**Small belt conveyor for machine outfeed**

**Who and why**
- Moulding and assembly shops need to carry small, light parts from inside a machine to a packing bench.
- The product is a flat belt conveyor on its own floor stands, driven from one end.

**Carrying**
- Parts up to 130 mm wide, 5 kg in all on the moving belt
- 30 kg resting on the stopped belt
- Belt speed set by the operator, 1.5 to 9 m/min
- No metal belt joint that could mark parts

**Fitting in**
- The pick-up end reaches 150 mm into a machine opening 55 mm high and 200 mm wide.
- At least 1.1 m long over the belt
- Floor bay 1.4 m by 0.45 m, without the cord
- Belt surface adjustable from 880 to 950 mm above the floor
- Withstands a 100 N sideways push at belt height; the floor takes M12 anchors.
- At most 45 kg, so that two people can move it

**Power and safety**
- 115 V, 60 Hz, single phase, NEMA 5-15 outlet
- After a jam or a power cut it stays stopped until someone restarts it.
- Touchable metal is earthed.
- No opening over 6 mm in covers over the drive or live parts
- The line builder provides the emergency stop in the supply.

**Duty and service**
- Dry indoor use, two shifts a day
- No routine lubrication
- A fitter tensions and changes the belt on site with hand tools, leaving the drive in place.

**Business**
- 2,000 a year
- Factory cost at most US$1,000, drive and stands included
- Processes and suppliers are open.

## Design

**The 55 mm opening**

The machine opening is the hardest limit, so I start there. A 50 mm end pulley with a 1.8 mm belt is 53.6 mm deep and leaves 1.4 mm in all. I take 32 mm spindles. With the frame's skirts 29 mm below the spindle axis and the belt's surface 17.8 mm above it, the tail is 46.8 mm deep. Over its side plates it is 171 mm wide.

The frame must then be thin and still hold 30 kg between stands 737 mm apart. Folded steel would do that, but the slots, rack channels and guide ribs would be added pieces. A hollow 6063 extrusion has them all, and 2,000 frames of 1.1 m use 2.2 km a year, enough for a die. Counting only its two decks, each about 118 x 2.5 mm and 23 mm apart, 294 N at midspan gives 9 MPa and just under half a millimetre of sag. At the tail, 240 mm beyond its stand, the same load gives 11 MPa and 1 mm, against a yield of 170 MPa. A separate anodised bedplate takes the belt's rubbing.

A 152 mm belt carries the 130 mm parts. The skirts stand 2.7 mm from its edges, so it must track closely. Crowned spindles would need steering adjustment. A V-guide welded under the belt runs in grooves in bed and spindles, with 0.5 mm of play a side at its root.

**Where the motor goes**

I estimate that the empty belt drags with 0.75 N m at the spindle; 6 kg adds 0.35 and starting 0.05, so I design for 1.15 N m. A 20 W gearmotor at 100 rpm, less 19% in its gearhead and 3% in a toothed belt, gives 1.5 N m. A 15 W motor would give 1.13, with almost nothing over the 1.09 that 5 kg needs.

Set in line with the spindle, the motor is too wide. The spindle's shaft ends 135 mm from the centreline; the motor's 43.5 mm shaft and 123 mm body bring that to 301.5 mm, and the opposite foot adds 180, against a 450 mm bay. A centre drive would keep both ends slim, but only one end enters a machine, and its extra pulleys cost money. So the gearmotor hangs under the far end and drives the spindle 1:1 through a 5M belt on shafts 115 mm apart. One 10 mm plate holds both shaft positions. A moulded ABS guard closes over the plate's edge.

At 1.5 N m the conveyor belt pulls with 1.5 / 0.0169 = 89 N. With about 175 N in each run at rest, the tensions become 219 and 131 N, which asks for a friction coefficient of 0.16 over half a turn. The drive spindle is knurled for it.

Both spindles are C45 with ground seats for sealed 6801 bearings. Their side plates are bored separately, so the bores won't line up exactly. Each bearing therefore sits in a ring with a spherical outside that can rock in its cup. The plates are A380 die-castings: 8,000 a year carry the tooling, and the die forms boss, tongue and slots together. Only the cups and the drive plate's spigot need machining.

**A belt that comes off whole**

No metal joint means an endless belt, which must slide off sideways. The side plates' noses are flush with the spindles, and the tail moves 21 mm in and 10 mm out. Two tension screws could pull the tail crooked. One pinion with two gears drives a rack on each side, so both sides move together. The belt asks for 350 N; at the pinion's 5 mm pitch radius that is 1.75 N m, and I allow 2.2 with friction, turned with a 5 mm key. Four M6 screws lock the tail. At 7 N m each clamps with about 5.8 kN, and at a friction of 0.15 they hold 3.5 kN.

At the drive end, two turned stops bear on the frame's milled end and square that spindle.

Two rollers carry the return run, one at each stand. On one side the frame's skirt has 52 x 12 mm windows, so that clips, rollers and roller guards leave sideways with the brackets removed. The clips are moulded in glass-filled nylon.

**Standing up**

A 100 N push at 914 mm makes 91 N m. A 36 kg conveyor on a base 359 mm wide resists with about 63 N m, so it must be anchored. Each foot has two slots for M12.

For height, jacking screws in four legs would be easy to use but costly. Under the 45 kg limit one end is a lift of about 20 kg, so one person can hold it while another tightens plain clamps. Each leg slides in an extruded sleeve, held by two M6 screws at 5 N m. They clamp with 8.3 kN and hold about 1.25 kN by friction, against roughly 650 N on the worst leg, with the load and the side push both at one end.

Cost also settles the stand's section: legs and crossbars are cut from one slotted 38 x 66 extrusion, and the frame's and feet's tapped bars from one drawn steel section. Plates, saddles and enclosures are laser cut, and bent where needed, which suits 2,000 sets without press tools.

**Stopping and staying stopped**

A brushed motor would be simple to control, but two shifts wear its brushes. I buy an induction gearmotor and an inverter that makes 230 V three-phase from 115 V and has its own knob and keys. Its 2.6 A limit can't protect a 0.2 A motor in a jam. The motor's thermal contact therefore opens the inverter's latching trip input, and a broken wire does the same.

Also bought are both belts, bearings, glands, switch, fuse, cables and fasteners.

**Putting it together**

Stands come first. Then bars, racks, pinion and bedplate go into the frame, followed by side plates and spindles with their bearings. The belt slips on with the tail pushed in. Brackets with rollers follow, and the conveyor is bolted to its saddles. Gearmotor, pulleys, toothed belt and guard come next; the controller is hung, wired and closed last. Earth continuity and the trip are tested on every unit.

**Against the brief**

- Part width: met, 152 mm belt for 130 mm parts.
- 5 kg moving: 1.5 N m available against an estimated 1.09; the drag is to be tested.
- 30 kg at rest: frame and leg clamps hold by calculation; the whole stand is to be tested.
- Speed: 106 mm a turn gives 10.6 m/min at 100 rpm, so the top of 9 is met. Pull at 1.5 m/min is to be tested.
- Belt joint: met, endless.
- Opening: met, 46.8 x 171 mm in 55 x 200. That leaves 8.2 mm above the belt; the buyer must say whether the parts are lower. Reach is about 212 mm to the stand's saddle, but the feet stand further out: where the machine's front goes down to the floor, they stop it at 158 mm, or 152 with the shortest belt. For this the tail stand is 25 mm nearer the middle than the drive stand; set as far out, its feet would stop the reach at 133 mm.
- Length over the belt: met, 1,228 mm when tensioned, against 1,100.
- Bay: met, 1,250 mm with the tail fully out, by 404 mm, in 1,400 by 450.
- Height: met, 862 to 963 mm for 880 to 950.
- Side push: to be tested, and only when anchored.
- Mass: met by estimate, 36 kg of 45; a few kilograms more would still pass.
- Supply: met, 115 V 60 Hz single phase, about 1 A through a NEMA 5-15 plug. The line builder's emergency stop goes ahead of it.
- Restart: provided by the latching trip and the inverter's start key; to be tested. Missed if a jam is cleared before the motor is hot enough to trip, as the belt then runs on: a standstill sensor on the idler must also open the trip, but only while the inverter runs, or the belt could not be started again. A turn takes 4.2 s at 1.5 m/min, so the sensor needs several pulses a turn, and the idler more magnets than its one; the sensor's delay is to be worked out.
- Earthing: missed for the stands, side plates, brackets, mount plate and roller guards. Controller, frame and motor box are bonded, but the roller guards hang in nylon clips and the others meet the frame only through coated joints. Earth wires screwed to bare metal must bond each of them to the frame, those of the stands and roller guards on the controller's side, where they don't trap the belt. Their screw points and routes are to be worked out, as the tail moves 31 mm and the frame tilts on its stands. The joints within the stands are coated too, and their earthing is to be tested.
- Openings: met by size at guard and controller, with 0.5 mm to spare. The vents are 5 mm wide, and the slits between the inverter's front and the side covers 5.5 mm. The covers stand on 3 mm spacers, as 4 mm would leave slits of 6.5; a 1 mm washer under each cover screw's head keeps its tip off the inverter. Inverter and tray can each shift 0.25 mm on their screws, which uses up the 0.5, so a jig must centre them. The slits, with the inverter off centre, and its cooling are to be tested. Missed at the drive end's side plates: their 7.5 mm key slots, unused there, must be plugged.
- Duty: IP20 suits dry rooms. No routine lubrication is needed: the spindles' and rollers' bearings are sealed and the gearhead is greased for life. Life on two shifts is to be tested.
- Belt service: hand tools only, drive left in place; to be tested with the shortest belt, where I expect about 3 mm of slack.
- Cost: not costed; quotes and assembly times must be summed against the US$1,000 before release. The end drive, shared sections, plain clamps and the inverter's own controls serve it.

Some weak spots stay open. The longest belt uses 6.2 of the 10 mm take-up when new; if tests show that it stretches beyond the other 3.8, its length tolerance must shrink. Changing the belt means propping the drive, and the prop must still be designed. The guard stands 13 mm above the belt, but 15.5 mm beside it. Nothing but friction holds the belt when the power is off; set level, no load drives it.

The changes named above for restart, earthing, key slots and propping must all be made before release; the model still lacks them.

design.py (build123d, millimetres) builds the pieces and their assembly, and ends with product, the parts list, where each made piece names the folder of its shop programs. Its other words: bodies: what moves as one, the first standing still; joins: how the copies of a body hold; joints: a tree, each at 0 in the pose drawn; after: joints that move first; stops: copies that meet at the end of a range; loops: pins that close a linkage; couples: gears, screws, belts and cables; cables: drawn only; order: each copy with the way it comes from, and how far; show: about six seconds of the product at work; along: threaded on before the wire is fixed; in_place: wound, tied or threaded where it sits; carries: the load of its use; yearly: how many are made in a year; spec: the ratings, loads, sizes and flows of such a product; drives: what moves each axis; tools: tool points with their payload; harnesses: wires and cables with their ends, holds and runs, cut to length. Part 1 of 4:

FILE: design.py
"""Low-profile flat belt conveyor, 152 x 1219, with a bottom end drive, a speed controller and two stands."""
from math import acos, cos, degrees, hypot, pi, radians, sqrt, tan

from build123d import *


# x across the belt, y along it (drive at +y, tail at -y), z up
EAST, WEST, NORTH, SOUTH, UP, DOWN = (1, 0, 0), (-1, 0, 0), (0, 1, 0), (0, -1, 0), (0, 0, 1), (0, 0, -1)
SIDES = (-1, 1)
PITCH = {3: 0.5, 4: 0.7, 5: 0.8, 6: 1, 8: 1.25}
CLEAR = {3: 3.4, 4: 4.5, 5: 5.5, 6: 6.6, 8: 9}
HEX_KEY = {3: 2, 4: 2.5, 5: 3, 6: 4, 8: 5}
SINK = {3: 6.8, 4: 9, 5: 11.3, 6: 13.5}  # ISO 10642
WASHER_T = 1.6
DIE_R = 0.5  # corners of extrusions
MOULD_DRAFT = 1
EDGE, LEAD_IN, BEARING_FIT = 0.5, 0.4, 0.01  # chamfer of turned ends and of seats; interference of a pressed ring
SHEET, SHEET_R, PANEL_PLAY = 1.5, 1.5, 0.2  # enclosures: thickness, bend radius, and play round glands, fuse and switch

# Belt and spindles
BELT_W, BELT_T = 152, 1.8  # cut within 1, its guide centred within 0.5
BELT_L = 2481  # inside, slack, within 0.5%; stretched by 0.14% it pulls the tail with 350 N, at 8 N/mm for 1%
GUIDE_W, GUIDE_TIP, GUIDE_H = 5, 3, 3  # K5 V-guide
GROOVE_W, GROOVE_FLOOR, GROOVE_H = 6, 3.6, 3.5
SPINDLE_D, SPINDLE_L, SPINDLE_Y, AXIS_Z = 32, 155, 596, 896
SHAFT_D, SHOULDER_D, SHOULDER_X, SHAFT_END_X = 12, 14.5, 78.5, 135  # the head plates' bosses end level with the shoulders, 2.5 from the belt's edges
SPINDLE_BEARING, ROLLER_BEARING = (12, 21, 5, 14.9), (6, 19, 6, 10.2)  # 6801, 626: bore, outside, width, inner ring
KEY_W, KEY_L, KEY_DEPTH, KEY_HUB, KEY_X = 4, 22, 2.5, 1.8, 122  # DIN 6885
JOURNAL_X = SHOULDER_X + SPINDLE_BEARING[2]
RELIEF_W, RELIEF_D, CENTRE_D, CENTRE_ANGLE = 1, 11.6, 4, 60  # groove at each shoulder, centre hole
KNURL_XS, KNURL_DEPTH = (8, 64), 0.25  # a plain land is left at each end of the barrel
SEAT_D, CUP_D, CUP_PLAY = SHAFT_D + 0.005, 25, 0.03  # the middle of k5; the aligning rings rock and slide in the cups
MAGNET_D, MAGNET_L, MAGNET_X, MAGNET_HOLE, MAGNET_FLOOR = 6.35, 6.35, 60, 8, 9
MAGNET_SLEEVE = (6.5, MAGNET_HOLE - 0.1, MAGNET_L, 0.2)  # bore, outside, length, chamfer

# Frame; heights from the spindles' axis
FRAME_L, FRAME_X, FRAME_WALL = 1100, 81, 2.5
PAD_STOCK, PAD_RUN_OUT = 0.5, 8  # the sides are extruded so much wider, and milled to FRAME_X under the head plates
SIDE_X = FRAME_X + PAD_STOCK
WINDOW_W, WINDOW_H, WINDOW_R = 52, 12, 2  # in the skirt behind each +x bracket: clip, roller and guard leave sideways for a belt change
BED_Z, UNDER_Z, SKIRT_Z, SKIRT_X = SPINDLE_D / 2, -13, -29, 78.7  # the skirts stand 2.7 from the returning belt's edges
SLOT_Z, SLOT_MOUTH, SLOT_LIP, SLOT_W, SLOT_DEPTH = 3, 8, 2.5, 14, 9
FRAME_R, SLOT_R, PANEL_ZS, PANEL_DEPTH = 1.5, 2, (-25.5, -6), 0.6  # top edge, the slot's floor, and the sunk band along the skirt
BED_W, BED_T, BED_PLAY = 140, 3.2, 0.2
KEEL_W, KEEL_FOOT, KEEL_H, KEEL_CHANNEL = 11, 8.6, GROOVE_H + BED_T, 12.6  # carries the bedplate's groove with an even wall
KEEL_PLAY = 0.4  # under the keel, so that the bedplate seats on its wings alone
RETURN_GROOVE_W, RETURN_GROOVE_FLOOR, RETURN_GROOVE_ZS = 6.4, 4.4, (-15, -12)  # between two ribs, it leads the returning V-guide with 1 of play a side
FRAME_RIB_X = 30
BED_SCREW_X, BED_SCREW_YS, BED_SCREW_PAD = 44, (-480, 0, 480), 10
BAR_W, BAR_T, BAR_EDGE, BAR_BACK = 13.4, 5, 2, 6.6  # drawn section of all bars in the slots
T_BAR_L, T_BAR_PITCH = 64, 50

# Head plates; lengths from the spindle's axis toward the frame
PLATE_T, PLATE_L, PLATE_R, PLATE_KNEE = 4.5, 130.5, SPINDLE_D / 2, 36  # the nose is flush with the spindle, so that the belt slides off over it
PLATE_SCREWS, LINK_AT = (75, 119), 21
PLATE_DRAFT, CORE_DRAFT, PLATE_CORNER, PLATE_EDGE = 3, 5, 5, 0.8
TONGUE, TONGUE_W, TONGUE_H = (85, 109), SLOT_MOUTH - 0.4, 2  # guides the plate in the T-slot
END_FLOAT = 0.3  # behind each bearing, so that the head plates never pinch them
CUP_Z, CUP_FLOOR, CUP_RELIEF_D, CUP_RELIEF = SHOULDER_X - FRAME_X, JOURNAL_X + END_FLOAT - FRAME_X, 18, 0.3  # the floor stops the outer ring only
CUP_BACK = 15.5
BOSS_D, SPIGOT_L, SHAFT_HOLE = 25, 4, 14  # round the drive shaft
NAME_PANEL, NAME_DEPTH = ((-106, -16.5), 41, 17, 2), 0.8  # middle, length, height, corner
DIMPLES, DIMPLE_D = [(5, 5.5), (7, -5), (-15, -12)], 5  # round the nose
KEY_SLOT, KEY_SLOT_W = (31.5, 64), 7.5  # lets the hexagon key reach the pinion
TENSION_MARKS, MARK_Z, MARK, MARK_DEPTH = (0, 5, 10), -3, (1, 3, 0.4), 0.3  # they tell the belt's wear against the frame's end; its tension is set by torque
SLIDE_BAR_FROM, SLIDE_BAR_TO, SPARE_HOLE = 69, 159, 152
LINK_T, LINK_Z, LINK_R, LINK_THREAD = 8, (-11.5, 15.5), 0.5, 14
LINK_HOLE, LINK_BORE_D, LINK_BORE_H = 4.1, 8, 4.2  # counterbored: it centres a drive stop's M4, and lets a rack's M3 float by 0.5
NOTCH_W, NOTCH_DEPTHS = 8, (2, GROOVE_H)  # the V-guide passes under and over the link
PLATE_X = FRAME_X + PLATE_T
DRIVE_STOP_D, DRIVE_STOP_L = 12, SPINDLE_Y - LINK_AT - LINK_T / 2 - FRAME_L / 2  # from the drive end's link to the frame's milled end
DRIVE_STOP_NOSE, DRIVE_STOP_PLAY, DRIVE_STOP_THREAD = 6, 0.3, 8  # the nose lies between the rack channel's floor and roof, and is free sideways

# Take-up
TAKE_UP, COLLAPSE = 10, 21  # collapsed, the shortest belt and its V-guide pass sideways over the head plates
MODULE, PRESSURE_ANGLE = 1, 14.5
PINION_TEETH, PINION_SHIFT, PINION_ADDENDUM, BACKLASH = 10, 0.5, 0.9, 0.1  # shifted against undercut, and topped to keep a tip land of a third of a module
PINION_Y, PINION_D, PINION_FACE, PINION_HOLE = -542, 8, 11, 13.5
MESH_GAP = 0.15  # between the pitch lines, so that a rack may lie 0.3 high or 0.2 low
PINION_Z = SLOT_Z + MESH_GAP
PINION_TIP = MODULE * (PINION_TEETH + 2 * (PINION_ADDENDUM + PINION_SHIFT))
SOCKET, SOCKET_L, SOCKET_PILOT, SOCKET_MOUTH = 5.05, 6, (5.1, 9), 6.2  # for a 5 mm key, ISO 2936
RACK_W, RACK_L, RACK_X, RACK_GAPS, RACK_THREAD = 9, 59, 62, range(-7, 7), 5
CHANNEL_W, CHANNEL_H = RACK_W + 3, RACK_W + 0.5  # as extruded; only the floor guides the rack
RACK_WASHER = (3.2, 7, 0.5)  # ISO 7089
CHANNEL_Z = UNDER_Z + FRAME_WALL + CHANNEL_H / 2
RACK_Y = -SPINDLE_Y + LINK_AT + LINK_T / 2
RACK_LINE = SLOT_Z - MODULE * (PINION_TEETH / 2 + PINION_SHIFT)
RACK_Z = RACK_LINE + MODULE - RACK_W / 2
RACK_SCREW_Z, STOP_PIN_AT, STOP_PIN_D, STOP_SLOT_W = CHANNEL_Z, 52, 3, 4
STOP_SLOT_YS = (RACK_Y + STOP_PIN_AT - TAKE_UP + (STOP_SLOT_W - STOP_PIN_D) / 2, RACK_Y + STOP_PIN_AT + COLLAPSE)
BUSH_X, BUSH_L, BUSH_PLAY, PINION_JOURNAL = RACK_X + CHANNEL_W / 2, 4.7, 0.2, 3
BUSH_D, BUSH_BORE, BUSH_DEPTH = PINION_HOLE + 0.14, PINION_D + BUSH_PLAY + 0.1, PINION_JOURNAL + BUSH_PLAY  # pressing it in closes the bore by 0.15
BUSH_NOSE_D, BUSH_NOSE_BORE, BUSH_NOSE_END = 8.5, 6.2, FRAME_X - BUSH_X - 0.4
PINION_HEAD = BUSH_X - BUSH_PLAY
PINION_END = PINION_HEAD + PINION_JOURNAL
PAD_YS = (PLATE_L + COLLAPSE + 0.5 - SPINDLE_Y, SPINDLE_Y - PLATE_L - 0.5)  # where the frame's milled pads end

# Stands
STAND_Y, TAIL_STAND_Y, STAND_H, STAND_RANGE = 381, -356, 789, (737, 838)  # the tail stand is set back, so that its feet let the tail 150 into a machine
LEG_X, LEG_T, LEG_W, LEG_Z, LEG_L = 147.5, 38, 66, 63, 682
LEG_CORE, LEG_WAIST_YS, LEG_SLOT_Y, LEG_MOUTH = 24, (9, 15), 24, 8.4
LEG_WEB, LEG_WEB_YS, LEG_NUT_ROOM = 12, (14.5, 23), 4.5  # between the slots of the wide faces; behind their lips
EDGE_SLOT_DEPTHS, EDGE_SLOT_FLOOR = (5, SLOT_DEPTH), 6.8
CROSSBAR_ZS, CROSSBAR_SCREW_Y, CROSSBAR_THREAD = (120, 476), 8.5, 17
END_PLATE_T, END_PLATE_H, END_PLATE_R, END_SLOPE_YS, END_BOLT_Z = 5, 102, 2.5, (-17, 15), 41
CROSSBAR_L = 2 * (LEG_X - END_PLATE_T) - LEG_T
SADDLE_W, SADDLE_T, PIVOT_Z, EAR_R = 91, 5, 712, 58.5
SADDLE_R = SADDLE_T
PIVOT_WASHER = (8.2, 16, 1.4)  # bore, outside, thickness
PIVOT_HOLE, PIVOT_THREAD, PIVOT_FLOAT = 8.5, 14, 2  # the pivots draw apart when the conveyor is set on a slope
SADDLE_X = LEG_X + LEG_T / 2 + SADDLE_T
PIVOT_SPACER = (60, 16, (LEG_T - LEG_CORE) / 2)  # length, width, thickness
FOOT_W, FOOT_L, FOOT_T, FOOT_RISE, FOOT_END_R = 64, 200, 3, 8, 52
FOOT_RAMP, ANCHOR_Y, ANCHOR_SLOT = (55, 67), 82, (26, 14)
SLEEVE_Z, SLEEVE_L, SLEEVE_NOSE, SLEEVE_WALL, SLEEVE_PLAY = FOOT_T + FOOT_RISE, 208, 51, 4, 0.3
SLEEVE_TIP_X, SLEEVE_WAIST_YS = -20, (7, 12.5)
SLEEVE_RIB_H, SLEEVE_RELIEF_XS, SLEEVE_RELIEF = 1.8, (6, 11, 14), 4.5
CLAMP_LAND, CLAMP_RELIEF = 8.5, 3  # the clamping nose backs the lips that the T-bar pulls on
SLEEVE_SCREW_Y, SLEEVE_THREAD, CLAMP_Z, CLAMP_SEAT, CLAMP_BORE = 42, 19, 165, 41.5, 11

# Brackets and return rollers; heights from the saddle
BRACKET_W, BRACKET_H, BRACKET_T, BRACKET_WEB, BRACKET_FOOT, BRACKET_FOOT_T = 76, 118, 4, (2, 6.5), 22.5, 4.5
BRACKET_BOLT_X, BRACKET_BOLT_PITCH = 14.8, 57
BRACKET_SLOPE_ZS, BRACKET_RIB_T, NUT_LIP_H = (81, 87), 2.5, 9
LEDGE_X, LEDGE_Z, STIFFENER_X, STIFFENER_Z = -3, AXIS_Z + SKIRT_Z - STAND_H, -1, 66
CLIP_SCREW_Z, CLIP_SCREW_PITCH = 47, 52
ROLLER_D, ROLLER_L, ROLLER_BORE, ROLLER_BEARING_X = 25, 145, 17, 62.5
ROLLER_FLOAT = 0.6  # on its pins at each end, for the scatter of the frame's extruded width
ROLLER_Z = AXIS_Z - BED_Z - BELT_T - ROLLER_D / 2
ROLLER_SEAT = ROLLER_BEARING[1] - BEARING_FIT  # M7 for a 626 bearing
CLIP_OFF, CLIP_T, CLIP_STEP, CLIP_CROWN, CLIP_EDGE = 6, 3.5, 11.5, 9, 6
CLIP_CROWN_W, CLIP_R, CLIP_HUB_D = 40, 4, 10  # the hub bears on the inner ring only
ROLLER_PIN_L, PIN_GROOVE = 16, 0.4
TROUGH_R, TROUGH_WALL = ROLLER_D / 2 + 2, 1.5  # the roller's guard
PEG_Y, PEG_D, PEG_L, PEG_ROOT, PORT_D, PORT_MOUTH = 18.5, 3.8, 6, 0.8, 4, 2
TROUGH_L = 2 * (SIDE_X + BRACKET_WEB[0] - CLIP_OFF - CLIP_T - ROLLER_FLOAT)
CLIP_DROP, CLIP_HUB, CLIP_BORE = ROLLER_Z - STAND_H - CLIP_SCREW_Z, SIDE_X + BRACKET_WEB[0] - ROLLER_BEARING_X - ROLLER_BEARING[2] - ROLLER_FLOAT, ROLLER_BEARING[0] - 0.05

# Bottom drive, seen from the guard: from the drive spindle, u toward the tail and v up
MOUNT_SPACER_T, MOUNT_T, MOUNT_PILOT = 6, 10, 20
MOUNT_X = PLATE_X + MOUNT_SPACER_T
BOSS_Z, SPIGOT_D = MOUNT_X - FRAME_X, MOUNT_PILOT - 0.1
ARM_L, ARM_VS, ARM_BEVEL, ARM_CORNER, ARM_ROOT = 133, (-90, 10), (7, 20), 4, 2
TIMING_PITCH, TIMING_TEETH, TIMING_LENGTH, TIMING_W = 5, 28, 380, 15  # 5M
TIMING_UNDER, TIMING_BACK, TIMING_GROOVE, TIMING_GROOVE_R = 0.57, 1.2, 2.1, 1.6
PULLEY_R = TIMING_PITCH * TIMING_TEETH / (2 * pi)
PULLEY_AT, PULLEY_FACE, PULLEY_L, PULLEY_HUB, SET_SCREW_AT = 14, 17, 28, 28, 23.5
FLANGE_D, FLANGE_FLAT, FLANGE_FLARE, FLANGE_T, FLANGE_SEAT, STAKE_H = 49, 44.5, 10, 1, 34, 0.8
FLANGE_BORE = FLANGE_SEAT + 0.1
DRIVE_CENTRES, DRIVE_ANGLE = 115, -4 * 360 / TIMING_TEETH
DRIVE_LINE, DRIVE_ACROSS = Vector(1, 0).rotate(Axis.Z, DRIVE_ANGLE), Vector(0, 1).rotate(Axis.Z, DRIVE_ANGLE)
MOTOR_AT = DRIVE_LINE * DRIVE_CENTRES
TENSIONER_D, TENSIONER_BORE, TENSIONER_TRAVEL, SHIM_T = 32, 16, 6, 2  # the least diameter for a roller on a 5M belt's back
TENSIONER_SHOULDER = SHIM_T - 0.2  # thinner than the shim, so that the bolt never pulls through the balls
TENSIONER_SPACER, SPACER_BORE, SPACER_NECK, SPACER_FOOT = 6.5, 6.2, 10, (16, 3.5)
TENSIONER_SHIM = (SPACER_BORE, SPACER_NECK, SHIM_T, 0.2)  # bore, outside, length, chamfer
TENSIONER_ALONG, TENSIONER_ASIDE = 64, 16.4
TENSIONER_AT = DRIVE_LINE * TENSIONER_ALONG + DRIVE_ACROSS * TENSIONER_ASIDE
TENSIONER_SLOT = [TENSIONER_AT + DRIVE_ACROSS * (s * (TENSIONER_TRAVEL - CLEAR[6] + 6) / 2) for s in SIDES]
GUARD_RS, GUARD_DEPTH, GUARD_WALL, GUARD_PLAY = (30.5, 50.5), 53, 2.5, 0.6
GUARD_NOTCH_VS, GUARD_SCREWS_ALONG = (ARM_VS[0] - 2.5, ARM_VS[1] + 1), (0.1, 0.7)  # round the arm; shares of the rear flank
MOUNT_RS = tuple(r - GUARD_WALL - GUARD_PLAY for r in GUARD_RS)
GUARD_THREAD, MOUNT_SPACER_US, MOUNT_SPACER_W = 9, (PLATE_SCREWS[0] - 12, PLATE_SCREWS[1] + 5.5), 20
GEARHEAD, GEARHEAD_L, GEARHEAD_OFFSET, GEARMOTOR_L = 60, 52, 10, 123
GEARHEAD_PILOT, GEARHEAD_PILOT_H, GEARHEAD_HOLES, GEARHEAD_THREAD, GEARHEAD_SHAFT_IN = 24, 3, 42, 13, 20
GEARHEAD_SCREWS = [(a * GEARHEAD_HOLES / 2, b * GEARHEAD_HOLES / 2 - GEARHEAD_OFFSET) for a in SIDES for b in SIDES]
NECK, NECK_AT, NECK_DROP, NECK_SCREW, NECK_THREAD = 30, 68, 58, 10, 10

# Junction box under the motor; from the middle of its top
BOX_L, BOX_W, BOX_H, BOX_LIP = 145, 64, 48.5, 12
BOX_AT = Vector(-17, SPINDLE_Y - MOTOR_AT.X, AXIS_Z + MOTOR_AT.Y - NECK_DROP)
BOX_NECK_X = NECK_AT - MOUNT_X - BOX_AT.X
BOX_GLAND, BOX_BLOCK_X, BOX_EARTH_X = (57, -BOX_W / 2, -27), 25, -45
BLOCK_W, BLOCK_L, BLOCK_H, BLOCK_WAYS, BLOCK_WIRE_Z, BLOCK_SCREW_Y = 18, 39, 14, range(-2, 3), -8, 12  # terminal block
LID_L, LID_R, LID_SCREWS = BOX_L + 2 * SHEET, 1.5, [(x, s * 24.5) for x in (-60, 0, 60) for s in SIDES]
LID_NUT_D, LID_NUT_H, LID_NUT_SHANK = 6.3, 1.5, (4.2, 0.9)  # clinch nuts stand in the gasket's holes, and the lid is screwed tight on their faces
GASKET_T, GASKET_HOLE, GASKET_WINDOW = 2.4, 6.6, (136, 36, 2)  # free thickness, round the nuts; length, width, corner

# Controller; from the bottom of its back, its face toward -x
CONTROL_PLATE_T, CONTROL_PLATE_W, CONTROL_FLARE_ZS = 4, 78, (146, 159)
CONTROL_EAR_Y, CONTROL_EAR_W, CONTROL_EAR_R = 55, 22, 10
LUG_Y, LUG_ZS, LUG_HOLE_Y = 63, (25, 45), 50
CONTROL_BAR_L, BOND_SCREW_L = 124, 6  # the screw's cup point bites through the anodising and earths the frame
CONTROL_BAR_HOLES = (-CONTROL_EAR_Y, 0, CONTROL_EAR_Y)
CONTROL_AT = Vector(-SIDE_X - CONTROL_PLATE_T, -17, 711.5)
CONTROL_EAR_Z = AXIS_Z + SLOT_Z - CONTROL_AT.Z
INVERTER_W, INVERTER_Z, INVERTER_FACE, INVERTER_CHIN = 75, (45, 167), -126.5, -135.5
INVERTER_SCREW_ZS, TERMINAL_X, TERMINAL_Z, TERMINAL_PITCH = (39, 171.5), -112, 40, 8
TERMINAL_YS = {"L": 29, "N": 21, "U": TERMINAL_PITCH, "V": 0, "W": -TERMINAL_PITCH, "motor PE": -21, "mains PE": -29}
SIGNAL_X, SIGNAL_YS = -127, range(-17, 19, 5)  # control terminals; the first two are +24 V and the trip input
INVERTER_STEP_ZS, WELL_YS, WELL_ZS = (105, 118), (-21, 30), (85, 90)  # the face steps forward on both sides of the keypad's well
INVERTER_FOOT_W, INVERTER_FOOT_T = 20, 4
FIN_XS, FIN_GAP_YS, FIN_GAP, LOUVRE_XS, LOUVRE_W, LOUVRE_L = (-36, -4), range(-28, 29, 8), 5, range(-105, -44, 6), 3, 56
DISPLAY, KEYPAD_KEY, KEYPAD_YS, KEYPAD_ZS = ((7, 150), 42, 13, 1), (11, 8, 2), (-10, 5, 20), (99, 112)
LAMP_D, LAMP_YS, LAMP_Z = 2.6, (-1.5, 8, 17.5), 139
KNOB_AT, KNOB_D, KNOB_H, KNOB_SHAFT_D, KNOB_SHAFT_L = (INVERTER_FACE, -7, 129), 8, 11, 4, 6
CASE_W, TRAY_L, TRAY_H, TRAY_RELIEF = 80, 130, 18, 3.5
HOOD_Z, HOOD_BACK, HOOD_FRONT, HOOD_SKIRT_Z, HOOD_BROW_Z, HOOD_NOTCH, HOOD_RELIEF = 177.5, -5, -130, 154, 158, (-18, 165), 2.5
COVER_BACK, COVER_CHIN, COVER_TOE, COVER_ZS, COVER_STEP_ZS, COVER_R = -2, -138.5, -136, (3, 170), (107.5, 116.5), 1.5
COVER_SCREWS = [(-7.5, 12), (-122, 162)]  # into the tray and into the hood
HOOD_TAB_Y, HOOD_SCREW_Y, HOOD_SCREW_Z = 12, 25, 171  # two tabs are screwed to the controller plate from behind
COVER_SPACER = (3.2, 6, 3)  # bore, outside, length; the inverter's cooling air rises through the gap that they leave, which may not pass 6 beside its face
COVER_Y = CASE_W / 2 + COVER_SPACER[2]
COVER_FOOT_XS, COVER_FOOT_Y, COVER_FOOT_SCREW = (-129, -98), 27, (-110, 32)  # each cover's foot is folded in onto the tray's floor and screwed from below
COVER_RELIEF_Z, TRAY_FLANGE_X = 5, COVER_FOOT_XS[1] + 1.5  # round end of the reliefs beside the foot; the tray's flanges end behind it
CHIN_HOLE_D, CHIN_HOLE_YS, CHIN_HOLE_Z = 3, (20, 33), 32
VENT_X, VENT_Z, VENT_STEPS, VENT_W = (-118, -15.5), (57, 139.5), 5, 5
TRAY_SCREW_Y, TRAY_SCREW_Z, CHIN_SCREW = 30.5, 37, (-123, 24)
MAINS_GLAND = (-44, -20, 0)
MOTOR_GLAND, FUSE_AT, SWITCH_AT, EARTH_AT = (0, 0, 14.5), (-42, 22, 0), (-78, 20, 0), (-78, -24, 0)
PLATE_EARTH_AT = (0, -19, 31)  # a screw through the controller plate and the tray's back
GLAND_M20, GLAND_M16, GLAND_THREAD, GLAND_NUT_T = (20, 24, 29), (16, 19, 25), 8, 4  # EN 62444: thread, across flats, height
FUSE_D, FUSE_L, FUSE_THREAD, SWITCH_BODY, SWITCH_TAB_X = 12, 24, 10, (19, 12.7, 11), 3.5

# Cables
MOTOR_CABLE_D, CORD_D = 8.5, 6.3
GLAND_SEAL = 18  # from the wall outward; the motor cable's sheath ends 10 behind each gland's seal, and the gland's contact spring closes on the bare braid
BRAID_IN = 14  # the bare braid goes on so far past the wall; there the cores and the drain wire leave it
GROMMET_D, GROMMET_SEAT, GROMMET_OUT, LEAD_PITCH = 11, 2, 10, 1.7  # moulded round the motor's leads, it carries them past the box's cut edge and the screws' heads
EARTH_NUT, LOCK_WASHER, RING_T = (4, 7, 3.2), (4.3, 8, 0.5), 0.8  # bore, outside, height; on a self-clinching stud
EARTH_SEAT, FIRST_RINGS = SHEET + LOCK_WASHER[2], (1, 1, 0)  # the cord's and the motor's earth each lie alone under a first nut; two more rings lie on every first nut
COVER_WASHER = (3.2, 6, 0.4)  # its teeth bond each cover to its screw
COVER_SHIM = (3.2, 7, 1)  # a plain washer that keeps each cover screw's tip off the inverter
CABLE_CLIP_XS, CABLE_CLIP_Y, CABLE_CLIP_ARM, CABLE_CLIP_R, CABLE_CLIP_T = (40, 100), -30, 11, 5.5, 3  # under the drive stand's saddle
LEG_CLIP_ZS = (300, 620)  # behind its +x leg
CORD_FREE = 2000  # from the last clip to the plug; it lies coiled on the floor behind that leg
HANK = Plane((LEG_X, STAND_Y, CORD_D / 2), x_dir=(5, 8, 0), z_dir=UP)
HANK_AT, HANK_R, HANK_TURNS = (175, 30), 57, 4
PLUG_AT, PLUG_WAY = HANK.from_local_coords((HANK_AT[0] + 180, -15, 11 - CORD_D / 2)), HANK.x_dir


def aim(at, way, across=None):
    """A place whose z points along way."""
    return Plane(origin=at, z_dir=way, x_dir=across).location


def outline(points, radius=0.0):
    """A closed outline; radius rounds every corner, a point's third number only that corner."""
    clockwise = sum(a[0] * b[1] - a[1] * b[0] for a, b in zip(points, points[1:] + points[:1])) < 0
    with BuildSketch() as sketch:
        with BuildLine():
            Polyline([p[:2] for p in (points[::-1] if clockwise else points)], close=True)
        make_face()
        for r in sorted({p[2] if len(p) > 2 else radius for p in points} - {0}):
            spots = [p for p in points if (p[2] if len(p) > 2 else radius) == r]
            fillet([v for v in sketch.vertices() if any(hypot(v.X - p[0], v.Y - p[1]) < 0.001 for p in spots)], r)
    return sketch.sketch


def both_sides(half):
    """The points of an outline that is symmetric about x = 0."""
    return half + [(-p[0], *p[1:]) for p in reversed(half)]


def strip(points, thickness, radius):
    """The section of a bent sheet along its middle line, with that inside radius."""
    line = [Vector(p) for p in points]
    ways = [(b - a).normalized() for a, b in zip(line, line[1:])]
    left, right = [], []
    for p, a, b in zip(line, ways[:1] + ways, ways + ways[-1:]):
        out = (a + b).rotate(Axis.Z, 90) * (thickness / 2 / (1 + a.dot(b)))
        turn = a.cross(b).Z
        left.append(((p + out).X, (p + out).Y, radius + thickness * (turn < 0) if abs(turn) > 0.001 else 0))
        right.append(((p - out).X, (p - out).Y, radius + thickness * (turn > 0) if abs(turn) > 0.001 else 0))
    return outline(right + left[::-1])


def prism(sketch, axis, start, end, mode=Mode.ADD, taper=0.0):
    """Extrudes a sketch, drawn in the other two coordinates in their order, along the axis."""
    plane, way = {"X": (Plane.YZ, EAST), "Y": (Plane.XZ, NORTH), "Z": (Plane.XY, UP)}[axis]
    way = Vector(way)
    extrude(Pos(way * start) * (plane * sketch), abs(end - start), way if end > start else -way, taper=taper, mode=mode)


def block(xs, ys, zs, mode=Mode.ADD):
    with Locations((sum(xs) / 2, sum(ys) / 2, sum(zs) / 2)):
        Box(*(abs(b - a) for a, b in (xs, ys, zs)), mode=mode)


def turned(profile, mode=Mode.ADD):
    """Revolves (radius, z) points about z."""
    revolve(Plane.XZ * outline(profile), Axis.Z, mode=mode)


def point_length(d, angle):
    """The height of a drill's or a centre's cone."""
    return d / 2 / tan(radians(angle / 2))


def holes(places, way, d, depth, sink=0.0, pilot=None):
    """Holes from places along way, with a 90 degree countersink or a deeper pilot (d, depth) that ends in a drill's point."""
    profile = [(0, 0), (sink / 2, 0), (d / 2, (sink - d) / 2)] if sink else [(0, 0), (d / 2, 0)]
    profile += [(d / 2, depth)]
    profile += [(pilot[0] / 2, depth), (pilot[0] / 2, pilot[1]), (0, pilot[1] + 0.3 * pilot[0])] if pilot else [(0, depth)]
    with BuildPart(mode=Mode.PRIVATE) as tool:
        turned(profile)
    with Locations([aim(p, way) for p in places]):
        add(tool.part, mode=Mode.SUBTRACT)


def tapped(places, way, d, depth):
    """Blind tapped holes, drilled three pitches deeper."""
    holes(places, way, d, depth, pilot=(d - PITCH[d], depth + 3 * PITCH[d]))


def hexagon(across):
    with BuildSketch() as sketch:
        RegularPolygon(across / 2, 6, major_radius=False)
    return sketch.sketch


def rounded(at, w, h, r):
    with BuildSketch() as sketch, Locations(at):
        RectangleRounded(w, h, r)
    return sketch.sketch


def slot(a, b, w):
    """A round-ended slot between the centres a and b."""
    with BuildSketch() as sketch:
        SlotCenterPoint((Vector(a) + Vector(b)) / 2, Vector(b), w)
    return sketch.sketch


def ring(bore, d, length, edge=0.0):
    with BuildPart() as piece:
        turned([(bore / 2, 0), (d / 2, 0), (d / 2, length), (bore / 2, length)])
        if edge:
            chamfer(piece.edges().filter_by(GeomType.CIRCLE).group_by(SortBy.RADIUS)[-1], edge)
    return piece.part


# Frame, belt and ends

def frame_section():
    """The frame's outline and its voids."""
    lip, floor, top, low = FRAME_X - SLOT_LIP, FRAME_X - SLOT_DEPTH, BED_Z - BED_T, UNDER_Z + FRAME_WALL
    mouth, room = [SLOT_Z + s * SLOT_MOUTH / 2 for s in SIDES], [SLOT_Z + s * SLOT_W / 2 for s in SIDES]
    wall, rim, roof, web, deck = FRAME_WALL, BED_W / 2 + BED_PLAY, top - FRAME_WALL, BUSH_X - CHANNEL_W, low + CHANNEL_H
    keel, keel_z, band = KEEL_CHANNEL / 2, BED_Z - KEEL_H - KEEL_PLAY, SIDE_X - PANEL_DEPTH
    pad = [BED_SCREW_X + s * BED_SCREW_PAD / 2 for s in SIDES]
    rib, groove, (rib_z, groove_z) = RETURN_GROOVE_W / 2, RETURN_GROOVE_FLOOR / 2, RETURN_GROOVE_ZS
    half = [(keel, keel_z), (keel, top), (rim, top), (rim, BED_Z), (SIDE_X, BED_Z, FRAME_R),
            (SIDE_X, mouth[1]), (lip, mouth[1]), (lip, room[1]), (floor, room[1], SLOT_R), (floor, room[0], SLOT_R), (lip, room[0]), (lip, mouth[0]), (SIDE_X, mouth[0]),
            (SIDE_X, PANEL_ZS[1]), (band, PANEL_ZS[1] - PANEL_DEPTH), (band, PANEL_ZS[0] + PANEL_DEPTH), (SIDE_X, PANEL_ZS[0]), (SIDE_X, SKIRT_Z),
            (SKIRT_X, SKIRT_Z), (SKIRT_X, UNDER_Z), (rib + wall + 1, UNDER_Z), (rib + wall, rib_z), (rib, rib_z), (groove, groove_z)]
    voids = [
        [(wall / 2, groove_z + wall), (rib, groove_z + wall), (rib + wall, low), (FRAME_RIB_X, low), (FRAME_RIB_X, roof),
         (keel + wall, roof), (keel + wall, keel_z - wall), (wall / 2, keel_z - wall)],
        [(FRAME_RIB_X + wall, low), (web - wall, low), (web - wall, roof), (pad[1] + wall, roof), (pad[1], roof - wall), (pad[0], roof - wall), (pad[0] - wall, roof), (FRAME_RIB_X + wall, roof)],
        [(web, low), (BUSH_X, low), (BUSH_X, deck), (web, deck)],
        [(web, deck + wall), (BUSH_X, deck + wall), (BUSH_X, roof), (web, roof)],
        [(BUSH_X + wall, low), (band - wall, low), (band - wall, room[0] - wall), (BUSH_X + wall, room[0] - wall)]]
    return both_sides(half), [[(s * x, z) for x, z in void] for void in voids for s in SIDES]


def make_frame():
    outside, voids = frame_section()
    with BuildSketch() as section:
        add(outline(outside, DIE_R))
        add([outline(void, DIE_R) for void in voids], mode=Mode.SUBTRACT)
    with BuildPart() as piece:
        prism(section.sketch, "Y", -FRAME_L / 2, FRAME_L / 2)
        for end, y, stand_y in zip(SIDES, PAD_YS, (TAIL_STAND_Y, STAND_Y)):
            for x in (s * (FRAME_X + PAD_RUN_OUT) for s in SIDES):
                prism(slot((x, y), (x, end * SPINDLE_Y), 2 * PAD_RUN_OUT), "Z", SKIRT_Z, BED_Z, Mode.SUBTRACT)
            prism(rounded((stand_y, SKIRT_Z), WINDOW_W, 2 * WINDOW_H, WINDOW_R), "X", SKIRT_X, SIDE_X, Mode.SUBTRACT)
        holes([(-FRAME_X, PINION_Y, PINION_Z)], EAST, PINION_HOLE, 2 * FRAME_X)
        holes([(s * BED_SCREW_X, y, BED_Z - BED_T) for s in SIDES for y in BED_SCREW_YS], DOWN, 4, 2 * FRAME_WALL)
        for s in SIDES:  # the racks' stop pins run in these slots
            prism(slot(*[(s * RACK_X, y) for y in STOP_SLOT_YS], STOP_SLOT_W), "Z", UNDER_Z, CHANNEL_Z, Mode.SUBTRACT)
    return piece.part


def bedplate_section():
    return both_sides([(GROOVE_FLOOR / 2, -GROOVE_H), (GROOVE_W / 2, 0), (BED_W / 2, 0), (BED_W / 2, -BED_T), (KEEL_W / 2, -BED_T), (KEEL_FOOT / 2, -KEEL_H)])


def make_bedplate():
    with BuildPart() as piece:
        prism(outline(bedplate_section(), DIE_R), "Y", -FRAME_L / 2, FRAME_L / 2)
        holes([(s * BED_SCREW_X, y, 0) for s in SIDES for y in BED_SCREW_YS], DOWN, CLEAR[4], BED_T, SINK[4])
    return piece.part


def make_belt():
    """Endless round both spindles, with the V-guide along its inside."""
    section = both_sides([(GUIDE_TIP / 2, BED_Z - GUIDE_H), (GUIDE_W / 2, BED_Z), (BELT_W / 2, BED_Z), (BELT_W / 2, BED_Z + BELT_T)])
    with BuildPart() as piece:
        for s in SIDES:
            face = outline([(x, s * r) for x, r in section])
            prism(face, "Y", -SPINDLE_Y, SPINDLE_Y)
            revolve(Pos(0, s * SPINDLE_Y, 0) * (Plane.XZ * face), Axis((0, s * SPINDLE_Y, 0), WEST), 180)
    return piece.part


def journal(driven=False):
    """A spindle's end from its tip to the barrel; the seat is ground to k5 for a 6801 bearing, the drive shaft to 12 h6."""
    r, end, seat, shaft = SPINDLE_D / 2, SPINDLE_L / 2, SEAT_D / 2, (SHAFT_D - 0.01) / 2
    if driven:
        tip = [(shaft - EDGE, SHAFT_END_X), (shaft, SHAFT_END_X - EDGE), (shaft, JOURNAL_X + 1), (seat, JOURNAL_X)]
    else:
        tip = [(seat - LEAD_IN, JOURNAL_X), (seat, JOURNAL_X - LEAD_IN)]
    return tip + [(seat, SHOULDER_X), (SHOULDER_D / 2, SHOULDER_X), (SHOULDER_D / 2, end), (r - EDGE, end), (r, end - EDGE)]


def spindle(driven):
    """The barrel with the V-guide's groove, both journals, and a centre hole in each end."""
    r, tip = SPINDLE_D / 2, journal(driven)[0][1]
    turned([(0, tip), *journal(driven), *[(x, -z) for x, z in reversed(journal())], (0, -JOURNAL_X)])
    turned([(x, z) for z, x in both_sides([(GROOVE_FLOOR / 2, r - GROOVE_H), (GROOVE_W / 2, r)])], Mode.SUBTRACT)
    for s in SIDES:
        near, far = s * SHOULDER_X, s * (SHOULDER_X + RELIEF_W)
        turned([(RELIEF_D / 2, near), (r, near), (r, far), (RELIEF_D / 2, far)], Mode.SUBTRACT)
    for s, face in zip(SIDES, (JOURNAL_X, tip)):
        turned([(0, s * face), (CENTRE_D / 2, s * face), (0, s * (face - point_length(CENTRE_D, CENTRE_ANGLE)))], Mode.SUBTRACT)


def keyway(middle):
    prism(slot((0, middle - (KEY_L - KEY_W) / 2), (0, middle + (KEY_L - KEY_W) / 2), KEY_W), "X", SHAFT_D / 2 - KEY_DEPTH, SHAFT_D, Mode.SUBTRACT)


def make_drive_spindle():  # diamond-knurled on both sides of the groove
    with BuildPart() as piece:
        spindle(driven=True)
        keyway(KEY_X)
    return piece.part


def make_idler_spindle():
    with BuildPart() as piece:
        spindle(driven=False)
        holes([(-SPINDLE_D / 2, 0, MAGNET_X)], EAST, MAGNET_HOLE, SPINDLE_D / 2 - MAGNET_FLOOR)
    return piece.part


def make_magnet_sleeve():  # keeps the steel spindle from shorting the magnet's field
    return ring(*MAGNET_SLEEVE)


def aligning_sphere():
    """The radius of the aligning ring's sphere, and the radius at which it meets the ring's faces."""
    r = (CUP_D - CUP_PLAY) / 2
    return r, sqrt(r ** 2 - (SPINDLE_BEARING[2] / 2) ** 2)


def make_aligning_ring():
    """Pressed on a 6801 bearing (21 M7), it gives it a spherical outside, which rocks by a degree in the head plate's cup."""
    (r, edge), bore, width = aligning_sphere(), (SPINDLE_BEARING[1] - BEARING_FIT) / 2, SPINDLE_BEARING[2]
    with BuildPart() as piece:
        with BuildSketch(Plane.XZ):
            with BuildLine():
                Polyline((edge, width), (bore + LEAD_IN, width), (bore, width - LEAD_IN), (bore, 0), (edge, 0))
                ThreePointArc((edge, 0), (r, width / 2), (edge, width))
            make_face()
        revolve(axis=Axis.Z)
    return piece.part


def head_plate_body(hand):
    """All that the die forms. z = 0 lies on the frame's side, +z outward; the frame is toward -x, or toward +x if hand is -1."""
    knee = Vector(-PLATE_KNEE, SKIRT_Z)
    chin = knee.normalized().rotate(Axis.Z, degrees(acos(PLATE_R / knee.length))) * PLATE_R
    with BuildPart() as piece:
        with BuildSketch() as side:
            with BuildLine():
                Polyline((0, PLATE_R), (-PLATE_L, PLATE_R), (-PLATE_L, SKIRT_Z), knee, chin)
                ThreePointArc(chin, (PLATE_R, 0), (0, PLATE_R))
            make_face()
            fillet([v for v in side.vertices() if v.X < -1], PLATE_CORNER)
        extrude(amount=PLATE_T, taper=PLATE_DRAFT)
        fillet(piece.edges().group_by(Axis.Z)[-1], PLATE_EDGE)
        prism(side.sketch, "Z", 0, CUP_Z, taper=PLATE_DRAFT)
        prism(outline([(-PLATE_L, 0), (-CUP_BACK - 0.5, 0, 1), (-CUP_BACK, CUP_Z), (-PLATE_L, CUP_Z)]), "Y", SKIRT_Z, PLATE_R, Mode.SUBTRACT)  # thick only round the bearing
        prism(slot((-TONGUE[0], SLOT_Z), (-TONGUE[1], SLOT_Z), TONGUE_W), "Z", 0, -TONGUE_H, taper=CORE_DRAFT)
        fillet(piece.edges(Select.LAST).group_by(Axis.Z)[-1], DIE_R)
        prism(slot((-KEY_SLOT[0], SLOT_Z), (-KEY_SLOT[1], SLOT_Z), KEY_SLOT_W), "Z", PLATE_T, 0, Mode.SUBTRACT, taper=CORE_DRAFT)
        prism(rounded(*NAME_PANEL), "Z", PLATE_T, PLATE_T - NAME_DEPTH, Mode.SUBTRACT, taper=2 * CORE_DRAFT)
        for mark in TENSION_MARKS:
            prism(rounded((FRAME_L / 2 - SPINDLE_Y - mark, MARK_Z), *MARK), "Z", PLATE_T, PLATE_T - MARK_DEPTH, Mode.SUBTRACT, taper=30)
        with Locations([(*p, PLATE_T) for p in DIMPLES]):
            Cone(DIMPLE_D / 2 - MARK_DEPTH, DIMPLE_D / 2, MARK_DEPTH, align=(Align.CENTER, Align.CENTER, Align.MAX), mode=Mode.SUBTRACT)
        holes([(-x, SLOT_Z, PLATE_T) for x in PLATE_SCREWS], DOWN, CLEAR[6], PLATE_T, SINK[6])
        holes([(-LINK_AT, SLOT_Z, PLATE_T)], DOWN, CLEAR[5], PLATE_T, SINK[5])
        if hand < 0:
            mirror(about=Plane.YZ, mode=Mode.REPLACE)
    return piece.part


def bearing_cup():  # 25 H7 for the aligning ring
    seat, relief, low = CUP_D / 2, CUP_RELIEF_D / 2, CUP_FLOOR + CUP_RELIEF
    turned([(0, CUP_Z), (seat + LEAD_IN, CUP_Z), (seat, CUP_Z + LEAD_IN), (seat, CUP_FLOOR), (relief, CUP_FLOOR), (relief, low), (0, low)], Mode.SUBTRACT)


def shaft_boss(top):
    """The boss round the drive shaft, with these (radius, z) points from its shoulder upward."""
    height, lean = top[-1][1], tan(radians(PLATE_DRAFT))
    turned([(0, PLATE_T - 1), (BOSS_D / 2 + 2, PLATE_T - 1), (BOSS_D / 2 + 2, PLATE_T), (BOSS_D / 2, PLATE_T, 1.5), (BOSS_D / 2 - (top[0][1] - PLATE_T) * lean, top[0][1]), *top, (0, height)])
    turned([(0, 0), (SHAFT_HOLE / 2, 0), (SHAFT_HOLE / 2 + height * lean, height), (0, height)], Mode.SUBTRACT)


def make_head_plate_a():
    with BuildPart() as piece:
        add(head_plate_body(1))
        bearing_cup()
    return piece.part


def make_head_plate_b():
    with BuildPart() as piece:
        add(head_plate_body(-1))
        bearing_cup()
    return piece.part


def make_drive_head_plate():
    """Its spigot round the drive shaft locates the mount plate."""
    r, tip = SPIGOT_D / 2, BOSS_Z + SPIGOT_L
    with BuildPart() as piece:
        add(head_plate_body(-1))
        shaft_boss([(r, BOSS_Z), (r, tip - EDGE), (r - EDGE, tip)])
        bearing_cup()
    return piece.part


def make_cross_link():  # ties two head plates and fills the spindle's nip
    with BuildPart() as piece:
        prism(rounded((0, sum(LINK_Z) / 2), LINK_T, LINK_Z[1] - LINK_Z[0], LINK_R), "X", -FRAME_X, FRAME_X)
        for s, face, depth in zip(SIDES, LINK_Z, NOTCH_DEPTHS):
            prism(outline(both_sides([(NOTCH_W / 2, face - s * depth), (NOTCH_W / 2 + depth, face)])), "Y", -LINK_T / 2, LINK_T / 2, Mode.SUBTRACT)
        for s in SIDES:
            tapped([(s * FRAME_X, 0, SLOT_Z)], (-s, 0, 0), 5, LINK_THREAD)
        for d, depth in ((LINK_HOLE, LINK_T), (LINK_BORE_D, LINK_BORE_H)):
            holes([(s * RACK_X, -LINK_T / 2, RACK_SCREW_Z) for s in SIDES], NORTH, d, depth)
    return piece.part


def make_drive_stop():
    """The belt draws its shoulder against the frame's end, which squares the drive spindle; its nose in the rack channel sets the height."""
    r, nose, end = DRIVE_STOP_D / 2, (CHANNEL_H - DRIVE_STOP_PLAY) / 2, DRIVE_STOP_L + DRIVE_STOP_NOSE
    with BuildPart() as piece:
        turned([(0, 0), (r - EDGE, 0), (r, EDGE), (r, DRIVE_STOP_L), (nose, DRIVE_STOP_L), (nose, end - EDGE), (nose - EDGE, end), (0, end)])
        tapped([(0, 0, 0)], UP, 4, DRIVE_STOP_THREAD)
    return piece.part


def bar_section():
    return both_sides([(BAR_W / 2, 0), (BAR_W / 2, -BAR_EDGE), (BAR_BACK / 2, -BAR_T)])


def slot_bar(start, end, places, d=6):
    """A tapped length of the drawn section along x; z = 0 bears behind the slot's lips."""
    with BuildPart() as piece:
        prism(outline(bar_section()), "X", start, end)
        holes([(x, 0, 0) for x in places], DOWN, d, BAR_T)
    return piece.part


def make_slide_bar():
    return slot_bar(SLIDE_BAR_FROM, SLIDE_BAR_TO, (*PLATE_SCREWS, SPARE_HOLE))


def make_t_bar():
    return slot_bar(-T_BAR_L / 2, T_BAR_L / 2, (-T_BAR_PITCH / 2, T_BAR_PITCH / 2))


def make_controller_bar():
    return slot_bar(-CONTROL_BAR_L / 2, CONTROL_BAR_L / 2, CONTROL_BAR_HOLES)


def make_rack():
    top, lean, half = RACK_W / 2, tan(radians(PRESSURE_ANGLE)), pi * MODULE / 4
    gap = outline(both_sides([(half - 1.25 * MODULE * lean, top - 2.25 * MODULE), (half + MODULE * lean, top)]))
    with BuildSketch() as gaps, Locations([(PINION_Y - RACK_Y + k * pi * MODULE, 0) for k in RACK_GAPS]):
        add(gap)
    with BuildPart() as piece:
        block((-top, top), (0, RACK_L), (-top, top))
        prism(gaps.sketch, "X", -top, top, Mode.SUBTRACT)
        tapped([(0, 0, RACK_SCREW_Z - RACK_Z)], NORTH, 3, RACK_THREAD)
        holes([(0, STOP_PIN_AT, top)], DOWN, STOP_PIN_D, RACK_W)
    return piece.part


def pinion_section():
    """Involute teeth, one of them on +x."""
    pitch, angle = MODULE * PINION_TEETH / 2, radians(PRESSURE_ANGLE)
    base, root, tip = pitch * cos(angle), pitch + MODULE * (PINION_SHIFT - 1.25), PINION_TIP / 2
    thick = MODULE * (pi / 2 + 2 * PINION_SHIFT * tan(angle)) - BACKLASH

    def flank(r, side):
        roll = acos(min(base / r, 1))
        return Vector(r, 0).rotate(Axis.Z, side * degrees(thick / (2 * pitch) + tan(angle) - angle - tan(roll) + roll))

    with BuildSketch() as tooth:
        with BuildLine():
            for s in SIDES:
                Polyline((0, 0), flank(base, s))
                Spline([flank(base + (tip - base) * (k / 4) ** 2, s) for k in range(5)])
            ThreePointArc(flank(tip, -1), (tip, 0), flank(tip, 1))
        make_face()
    with BuildSketch() as sketch:
        Circle(root)
        with PolarLocations(0, PINION_TEETH):
            add(tooth.sketch)
    return sketch.sketch


def make_pinion():
    pilot, depth = SOCKET_PILOT
    socket = [(0, 0), (SOCKET_MOUTH / 2, 0), (pilot / 2, point_length(SOCKET_MOUTH - pilot, CENTRE_ANGLE)), (pilot / 2, depth), (0, depth + point_length(pilot, 140))]
    with BuildPart() as piece:
        Cylinder(PINION_D / 2, 2 * PINION_END)
        chamfer(piece.edges().filter_by(GeomType.CIRCLE), LEAD_IN)
        for s in SIDES:
            prism(pinion_section(), "Z", s * (PINION_HEAD - PINION_FACE), s * PINION_HEAD)
            turned([(r, s * (PINION_END - z)) for r, z in socket], Mode.SUBTRACT)
            prism(hexagon(SOCKET), "Z", s * PINION_END, s * (PINION_END - SOCKET_L), Mode.SUBTRACT)
    return piece.part

def make_pinion_bush():
    """Its nose leads the key to the pinion, and keeps the bush captive behind the head plate."""
    r, bore, nose, way = BUSH_D / 2, BUSH_BORE / 2, BUSH_NOSE_D / 2, BUSH_NOSE_BORE / 2
    with BuildPart() as piece:
        turned([(bore, 0), (r - LEAD_IN, 0), (r, LEAD_IN), (r, BUSH_L), (nose, BUSH_L), (nose, BUSH_NOSE_END), (way, BUSH_NOSE_END), (way, BUSH_DEPTH), (bore, BUSH_DEPTH)])
    return piece.part


# Brackets and return rollers

def bracket_section():
    """x = 0 lies on the frame's side, +x outward; the ledge carries the frame's skirt and the lip holds the nuts."""
    (inner, outer), toe, rib = BRACKET_WEB, -BRACKET_FOOT, BRACKET_RIB_T
    outside = [(0, BRACKET_H), (BRACKET_T, BRACKET_H, 2), (BRACKET_T, BRACKET_SLOPE_ZS[1]), (outer, BRACKET_SLOPE_ZS[0]), (outer, 0, 1.5)]
    foot = [(toe, 0), (toe, NUT_LIP_H), (toe + rib, NUT_LIP_H), (toe + rib, BRACKET_FOOT_T), (inner, BRACKET_FOOT_T, 2)]
    stiffener = [(inner, STIFFENER_Z), (STIFFENER_X, STIFFENER_Z), (STIFFENER_X, STIFFENER_Z + rib), (inner, STIFFENER_Z + rib)]
    ledge = [(inner, LEDGE_Z - 2 * rib), (LEDGE_X, LEDGE_Z - rib), (LEDGE_X, LEDGE_Z), (0, LEDGE_Z, 0.4)]
    return outside + foot + stiffener + ledge


def make_bracket():
    with BuildPart() as piece:
        prism(outline(bracket_section(), DIE_R), "Y", -BRACKET_W / 2, BRACKET_W / 2)
        holes([(0, s * T_BAR_PITCH / 2, AXIS_Z + SLOT_Z - STAND_H) for s in SIDES], EAST, CLEAR[6], BRACKET_T)
        holes([(0, s * CLIP_SCREW_PITCH / 2, CLIP_SCREW_Z) for s in SIDES], EAST, 5, BRACKET_WEB[1])
        holes([(-BRACKET_BOLT_X, s * BRACKET_BOLT_PITCH / 2, 0) for s in SIDES], UP, CLEAR[6], BRACKET_FOOT_T)
    return piece.part


def roller_seat(mouth, floor, bore):
    """A 626 bearing's seat from its lead-in to its shoulder."""
    r = ROLLER_SEAT / 2
    return [(r + LEAD_IN, mouth), (r, mouth - LEAD_IN), (r, floor), (bore / 2, floor)]


def roller(d, bore, length, shoulder):
    """A tube that is captive between its two bearings."""
    r, end = d / 2, length / 2
    half = [(r, end - EDGE), (r - EDGE, end), *roller_seat(end, shoulder, bore)]
    with BuildPart() as piece:
        turned(half + [(r, -z) for r, z in reversed(half)])
    return piece.part


def make_return_roller():
    return roller(ROLLER_D, ROLLER_BORE, ROLLER_L, ROLLER_BEARING_X)


def clip_step():
    """The (y, z) points at which the clip's back steps over the bracket's rib and ledge."""
    return [(-CLIP_STEP - 1, 0), (-CLIP_STEP, CLIP_OFF, 1)]


def make_roller_clip():
    """On the roller's axis; z = 0 lies on the bracket, +z toward the roller."""
    half, low, top, riser = CLIP_SCREW_PITCH / 2, -CLIP_DROP - CLIP_EDGE, CLIP_OFF + CLIP_T, -CLIP_STEP - CLIP_T
    hub, r = CLIP_HUB_D / 2, PEG_D / 2
    with BuildPart() as peg:
        turned([(0, CLIP_OFF), (r + 1, CLIP_OFF), (r + 1, top), (r, top, PEG_ROOT), (r - PEG_L * tan(radians(MOULD_DRAFT)), top + PEG_L, 1), (0, top + PEG_L)])
    with BuildPart() as piece:
        prism(outline(both_sides([(half + CLIP_EDGE, low), (half + CLIP_EDGE, CLIP_EDGE - CLIP_DROP), (CLIP_CROWN_W / 2, CLIP_CROWN)]), CLIP_R), "Z", 0, top, taper=MOULD_DRAFT)
        prism(outline([(low, 0), *clip_step(), (CLIP_CROWN, CLIP_OFF), (CLIP_CROWN, top), (riser + 0.5, top, 1 + CLIP_T), (riser - 0.5, CLIP_T, 1.5), (low, CLIP_T)]),
              "X", -CLIP_SCREW_PITCH, CLIP_SCREW_PITCH, Mode.INTERSECT)
        turned([(0, CLIP_OFF), (hub + 2, CLIP_OFF), (hub + 2, top), (hub + 0.2, top, 1), (hub, CLIP_HUB), (0, CLIP_HUB)])
        with PolarLocations(PEG_Y, 2):
            add(peg.part)
        holes([(s * half, -CLIP_DROP, 0) for s in SIDES], UP, CLEAR[5], CLIP_T)
        holes([(0, 0, CLIP_OFF)], UP, CLIP_BORE, CLIP_HUB)
    return piece.part


def roller_guard_section():
    """A trough round the roller whose lips shut both nips; the clips' pegs enter the open ports on its flanks."""
    with BuildSketch() as sketch:
        add(slot((0, 0), (0, TROUGH_R), 2 * (TROUGH_R + TROUGH_WALL)))
        with PolarLocations(PEG_Y, 2):
            Circle(PORT_D / 2 + TROUGH_WALL)
            Circle(PORT_D / 2, mode=Mode.SUBTRACT)
            Rectangle(PORT_D, PORT_MOUTH, align=(Align.MIN, Align.CENTER), mode=Mode.SUBTRACT)
        add(slot((0, 0), (0, TROUGH_R), 2 * TROUGH_R), mode=Mode.SUBTRACT)
        split(bisect_by=Plane.ZX.offset(CLIP_CROWN), keep=Keep.BOTTOM)
        fillet([v for v in sketch.vertices() if 0.001 < abs(v.Y) < TROUGH_R - 1], DIE_R)
    return sketch.sketch


def make_roller_guard():
    with BuildPart() as piece:
        prism(roller_guard_section(), "Z", -TROUGH_L / 2, TROUGH_L / 2)
    return piece.part


# Bottom drive

def flank_normal(side):
    """Square to the guard's straight flank: -1 the one away from the tail, 1 the one toward it."""
    return DRIVE_LINE.rotate(Axis.Z, side * degrees(acos((GUARD_RS[0] - GUARD_RS[1]) / DRIVE_CENTRES)))


def pear(small, large):
    rear, front = flank_normal(-1), flank_normal(1)
    with BuildSketch() as sketch:
        with BuildLine():
            ThreePointArc(front * small, DRIVE_LINE * -small, rear * small)
            Line(rear * small, MOTOR_AT + rear * large)
            ThreePointArc(MOTOR_AT + rear * large, MOTOR_AT + DRIVE_LINE * large, MOTOR_AT + front * large)
            Line(MOTOR_AT + front * large, front * small)
        make_face()
    return sketch.sketch


def guard_screws(radii):
    """Place and outward way of the three screws in the mount plate's edge, on a pear of these radii."""
    rear, lift = flank_normal(-1), Vector(0, 0, MOUNT_T / 2)
    a, b = rear * radii[0] + lift, MOTOR_AT + rear * radii[1] + lift
    return [(a + (b - a) * share, rear) for share in GUARD_SCREWS_ALONG] + [(MOTOR_AT + Vector(0, -radii[1]) + lift, Vector(SOUTH))]


def mount_plan():
    """The pear behind the guard, and the arm that reaches the head plate's screws."""
    low, top = ARM_VS
    corners = [(ARM_L - ARM_BEVEL[0], top), (ARM_L, top - ARM_BEVEL[1]), (ARM_L, low)]
    with BuildSketch() as plan:
        add(pear(*MOUNT_RS))
        add(outline([(0, top), *[(*p, ARM_CORNER) for p in corners], (MOTOR_AT.X, low)]))
        fillet([min((p for p in plan.vertices() if abs(p.Y - v) < 0.001), key=lambda p: p.X) for v in ARM_VS], ARM_ROOT)
    return plan.sketch
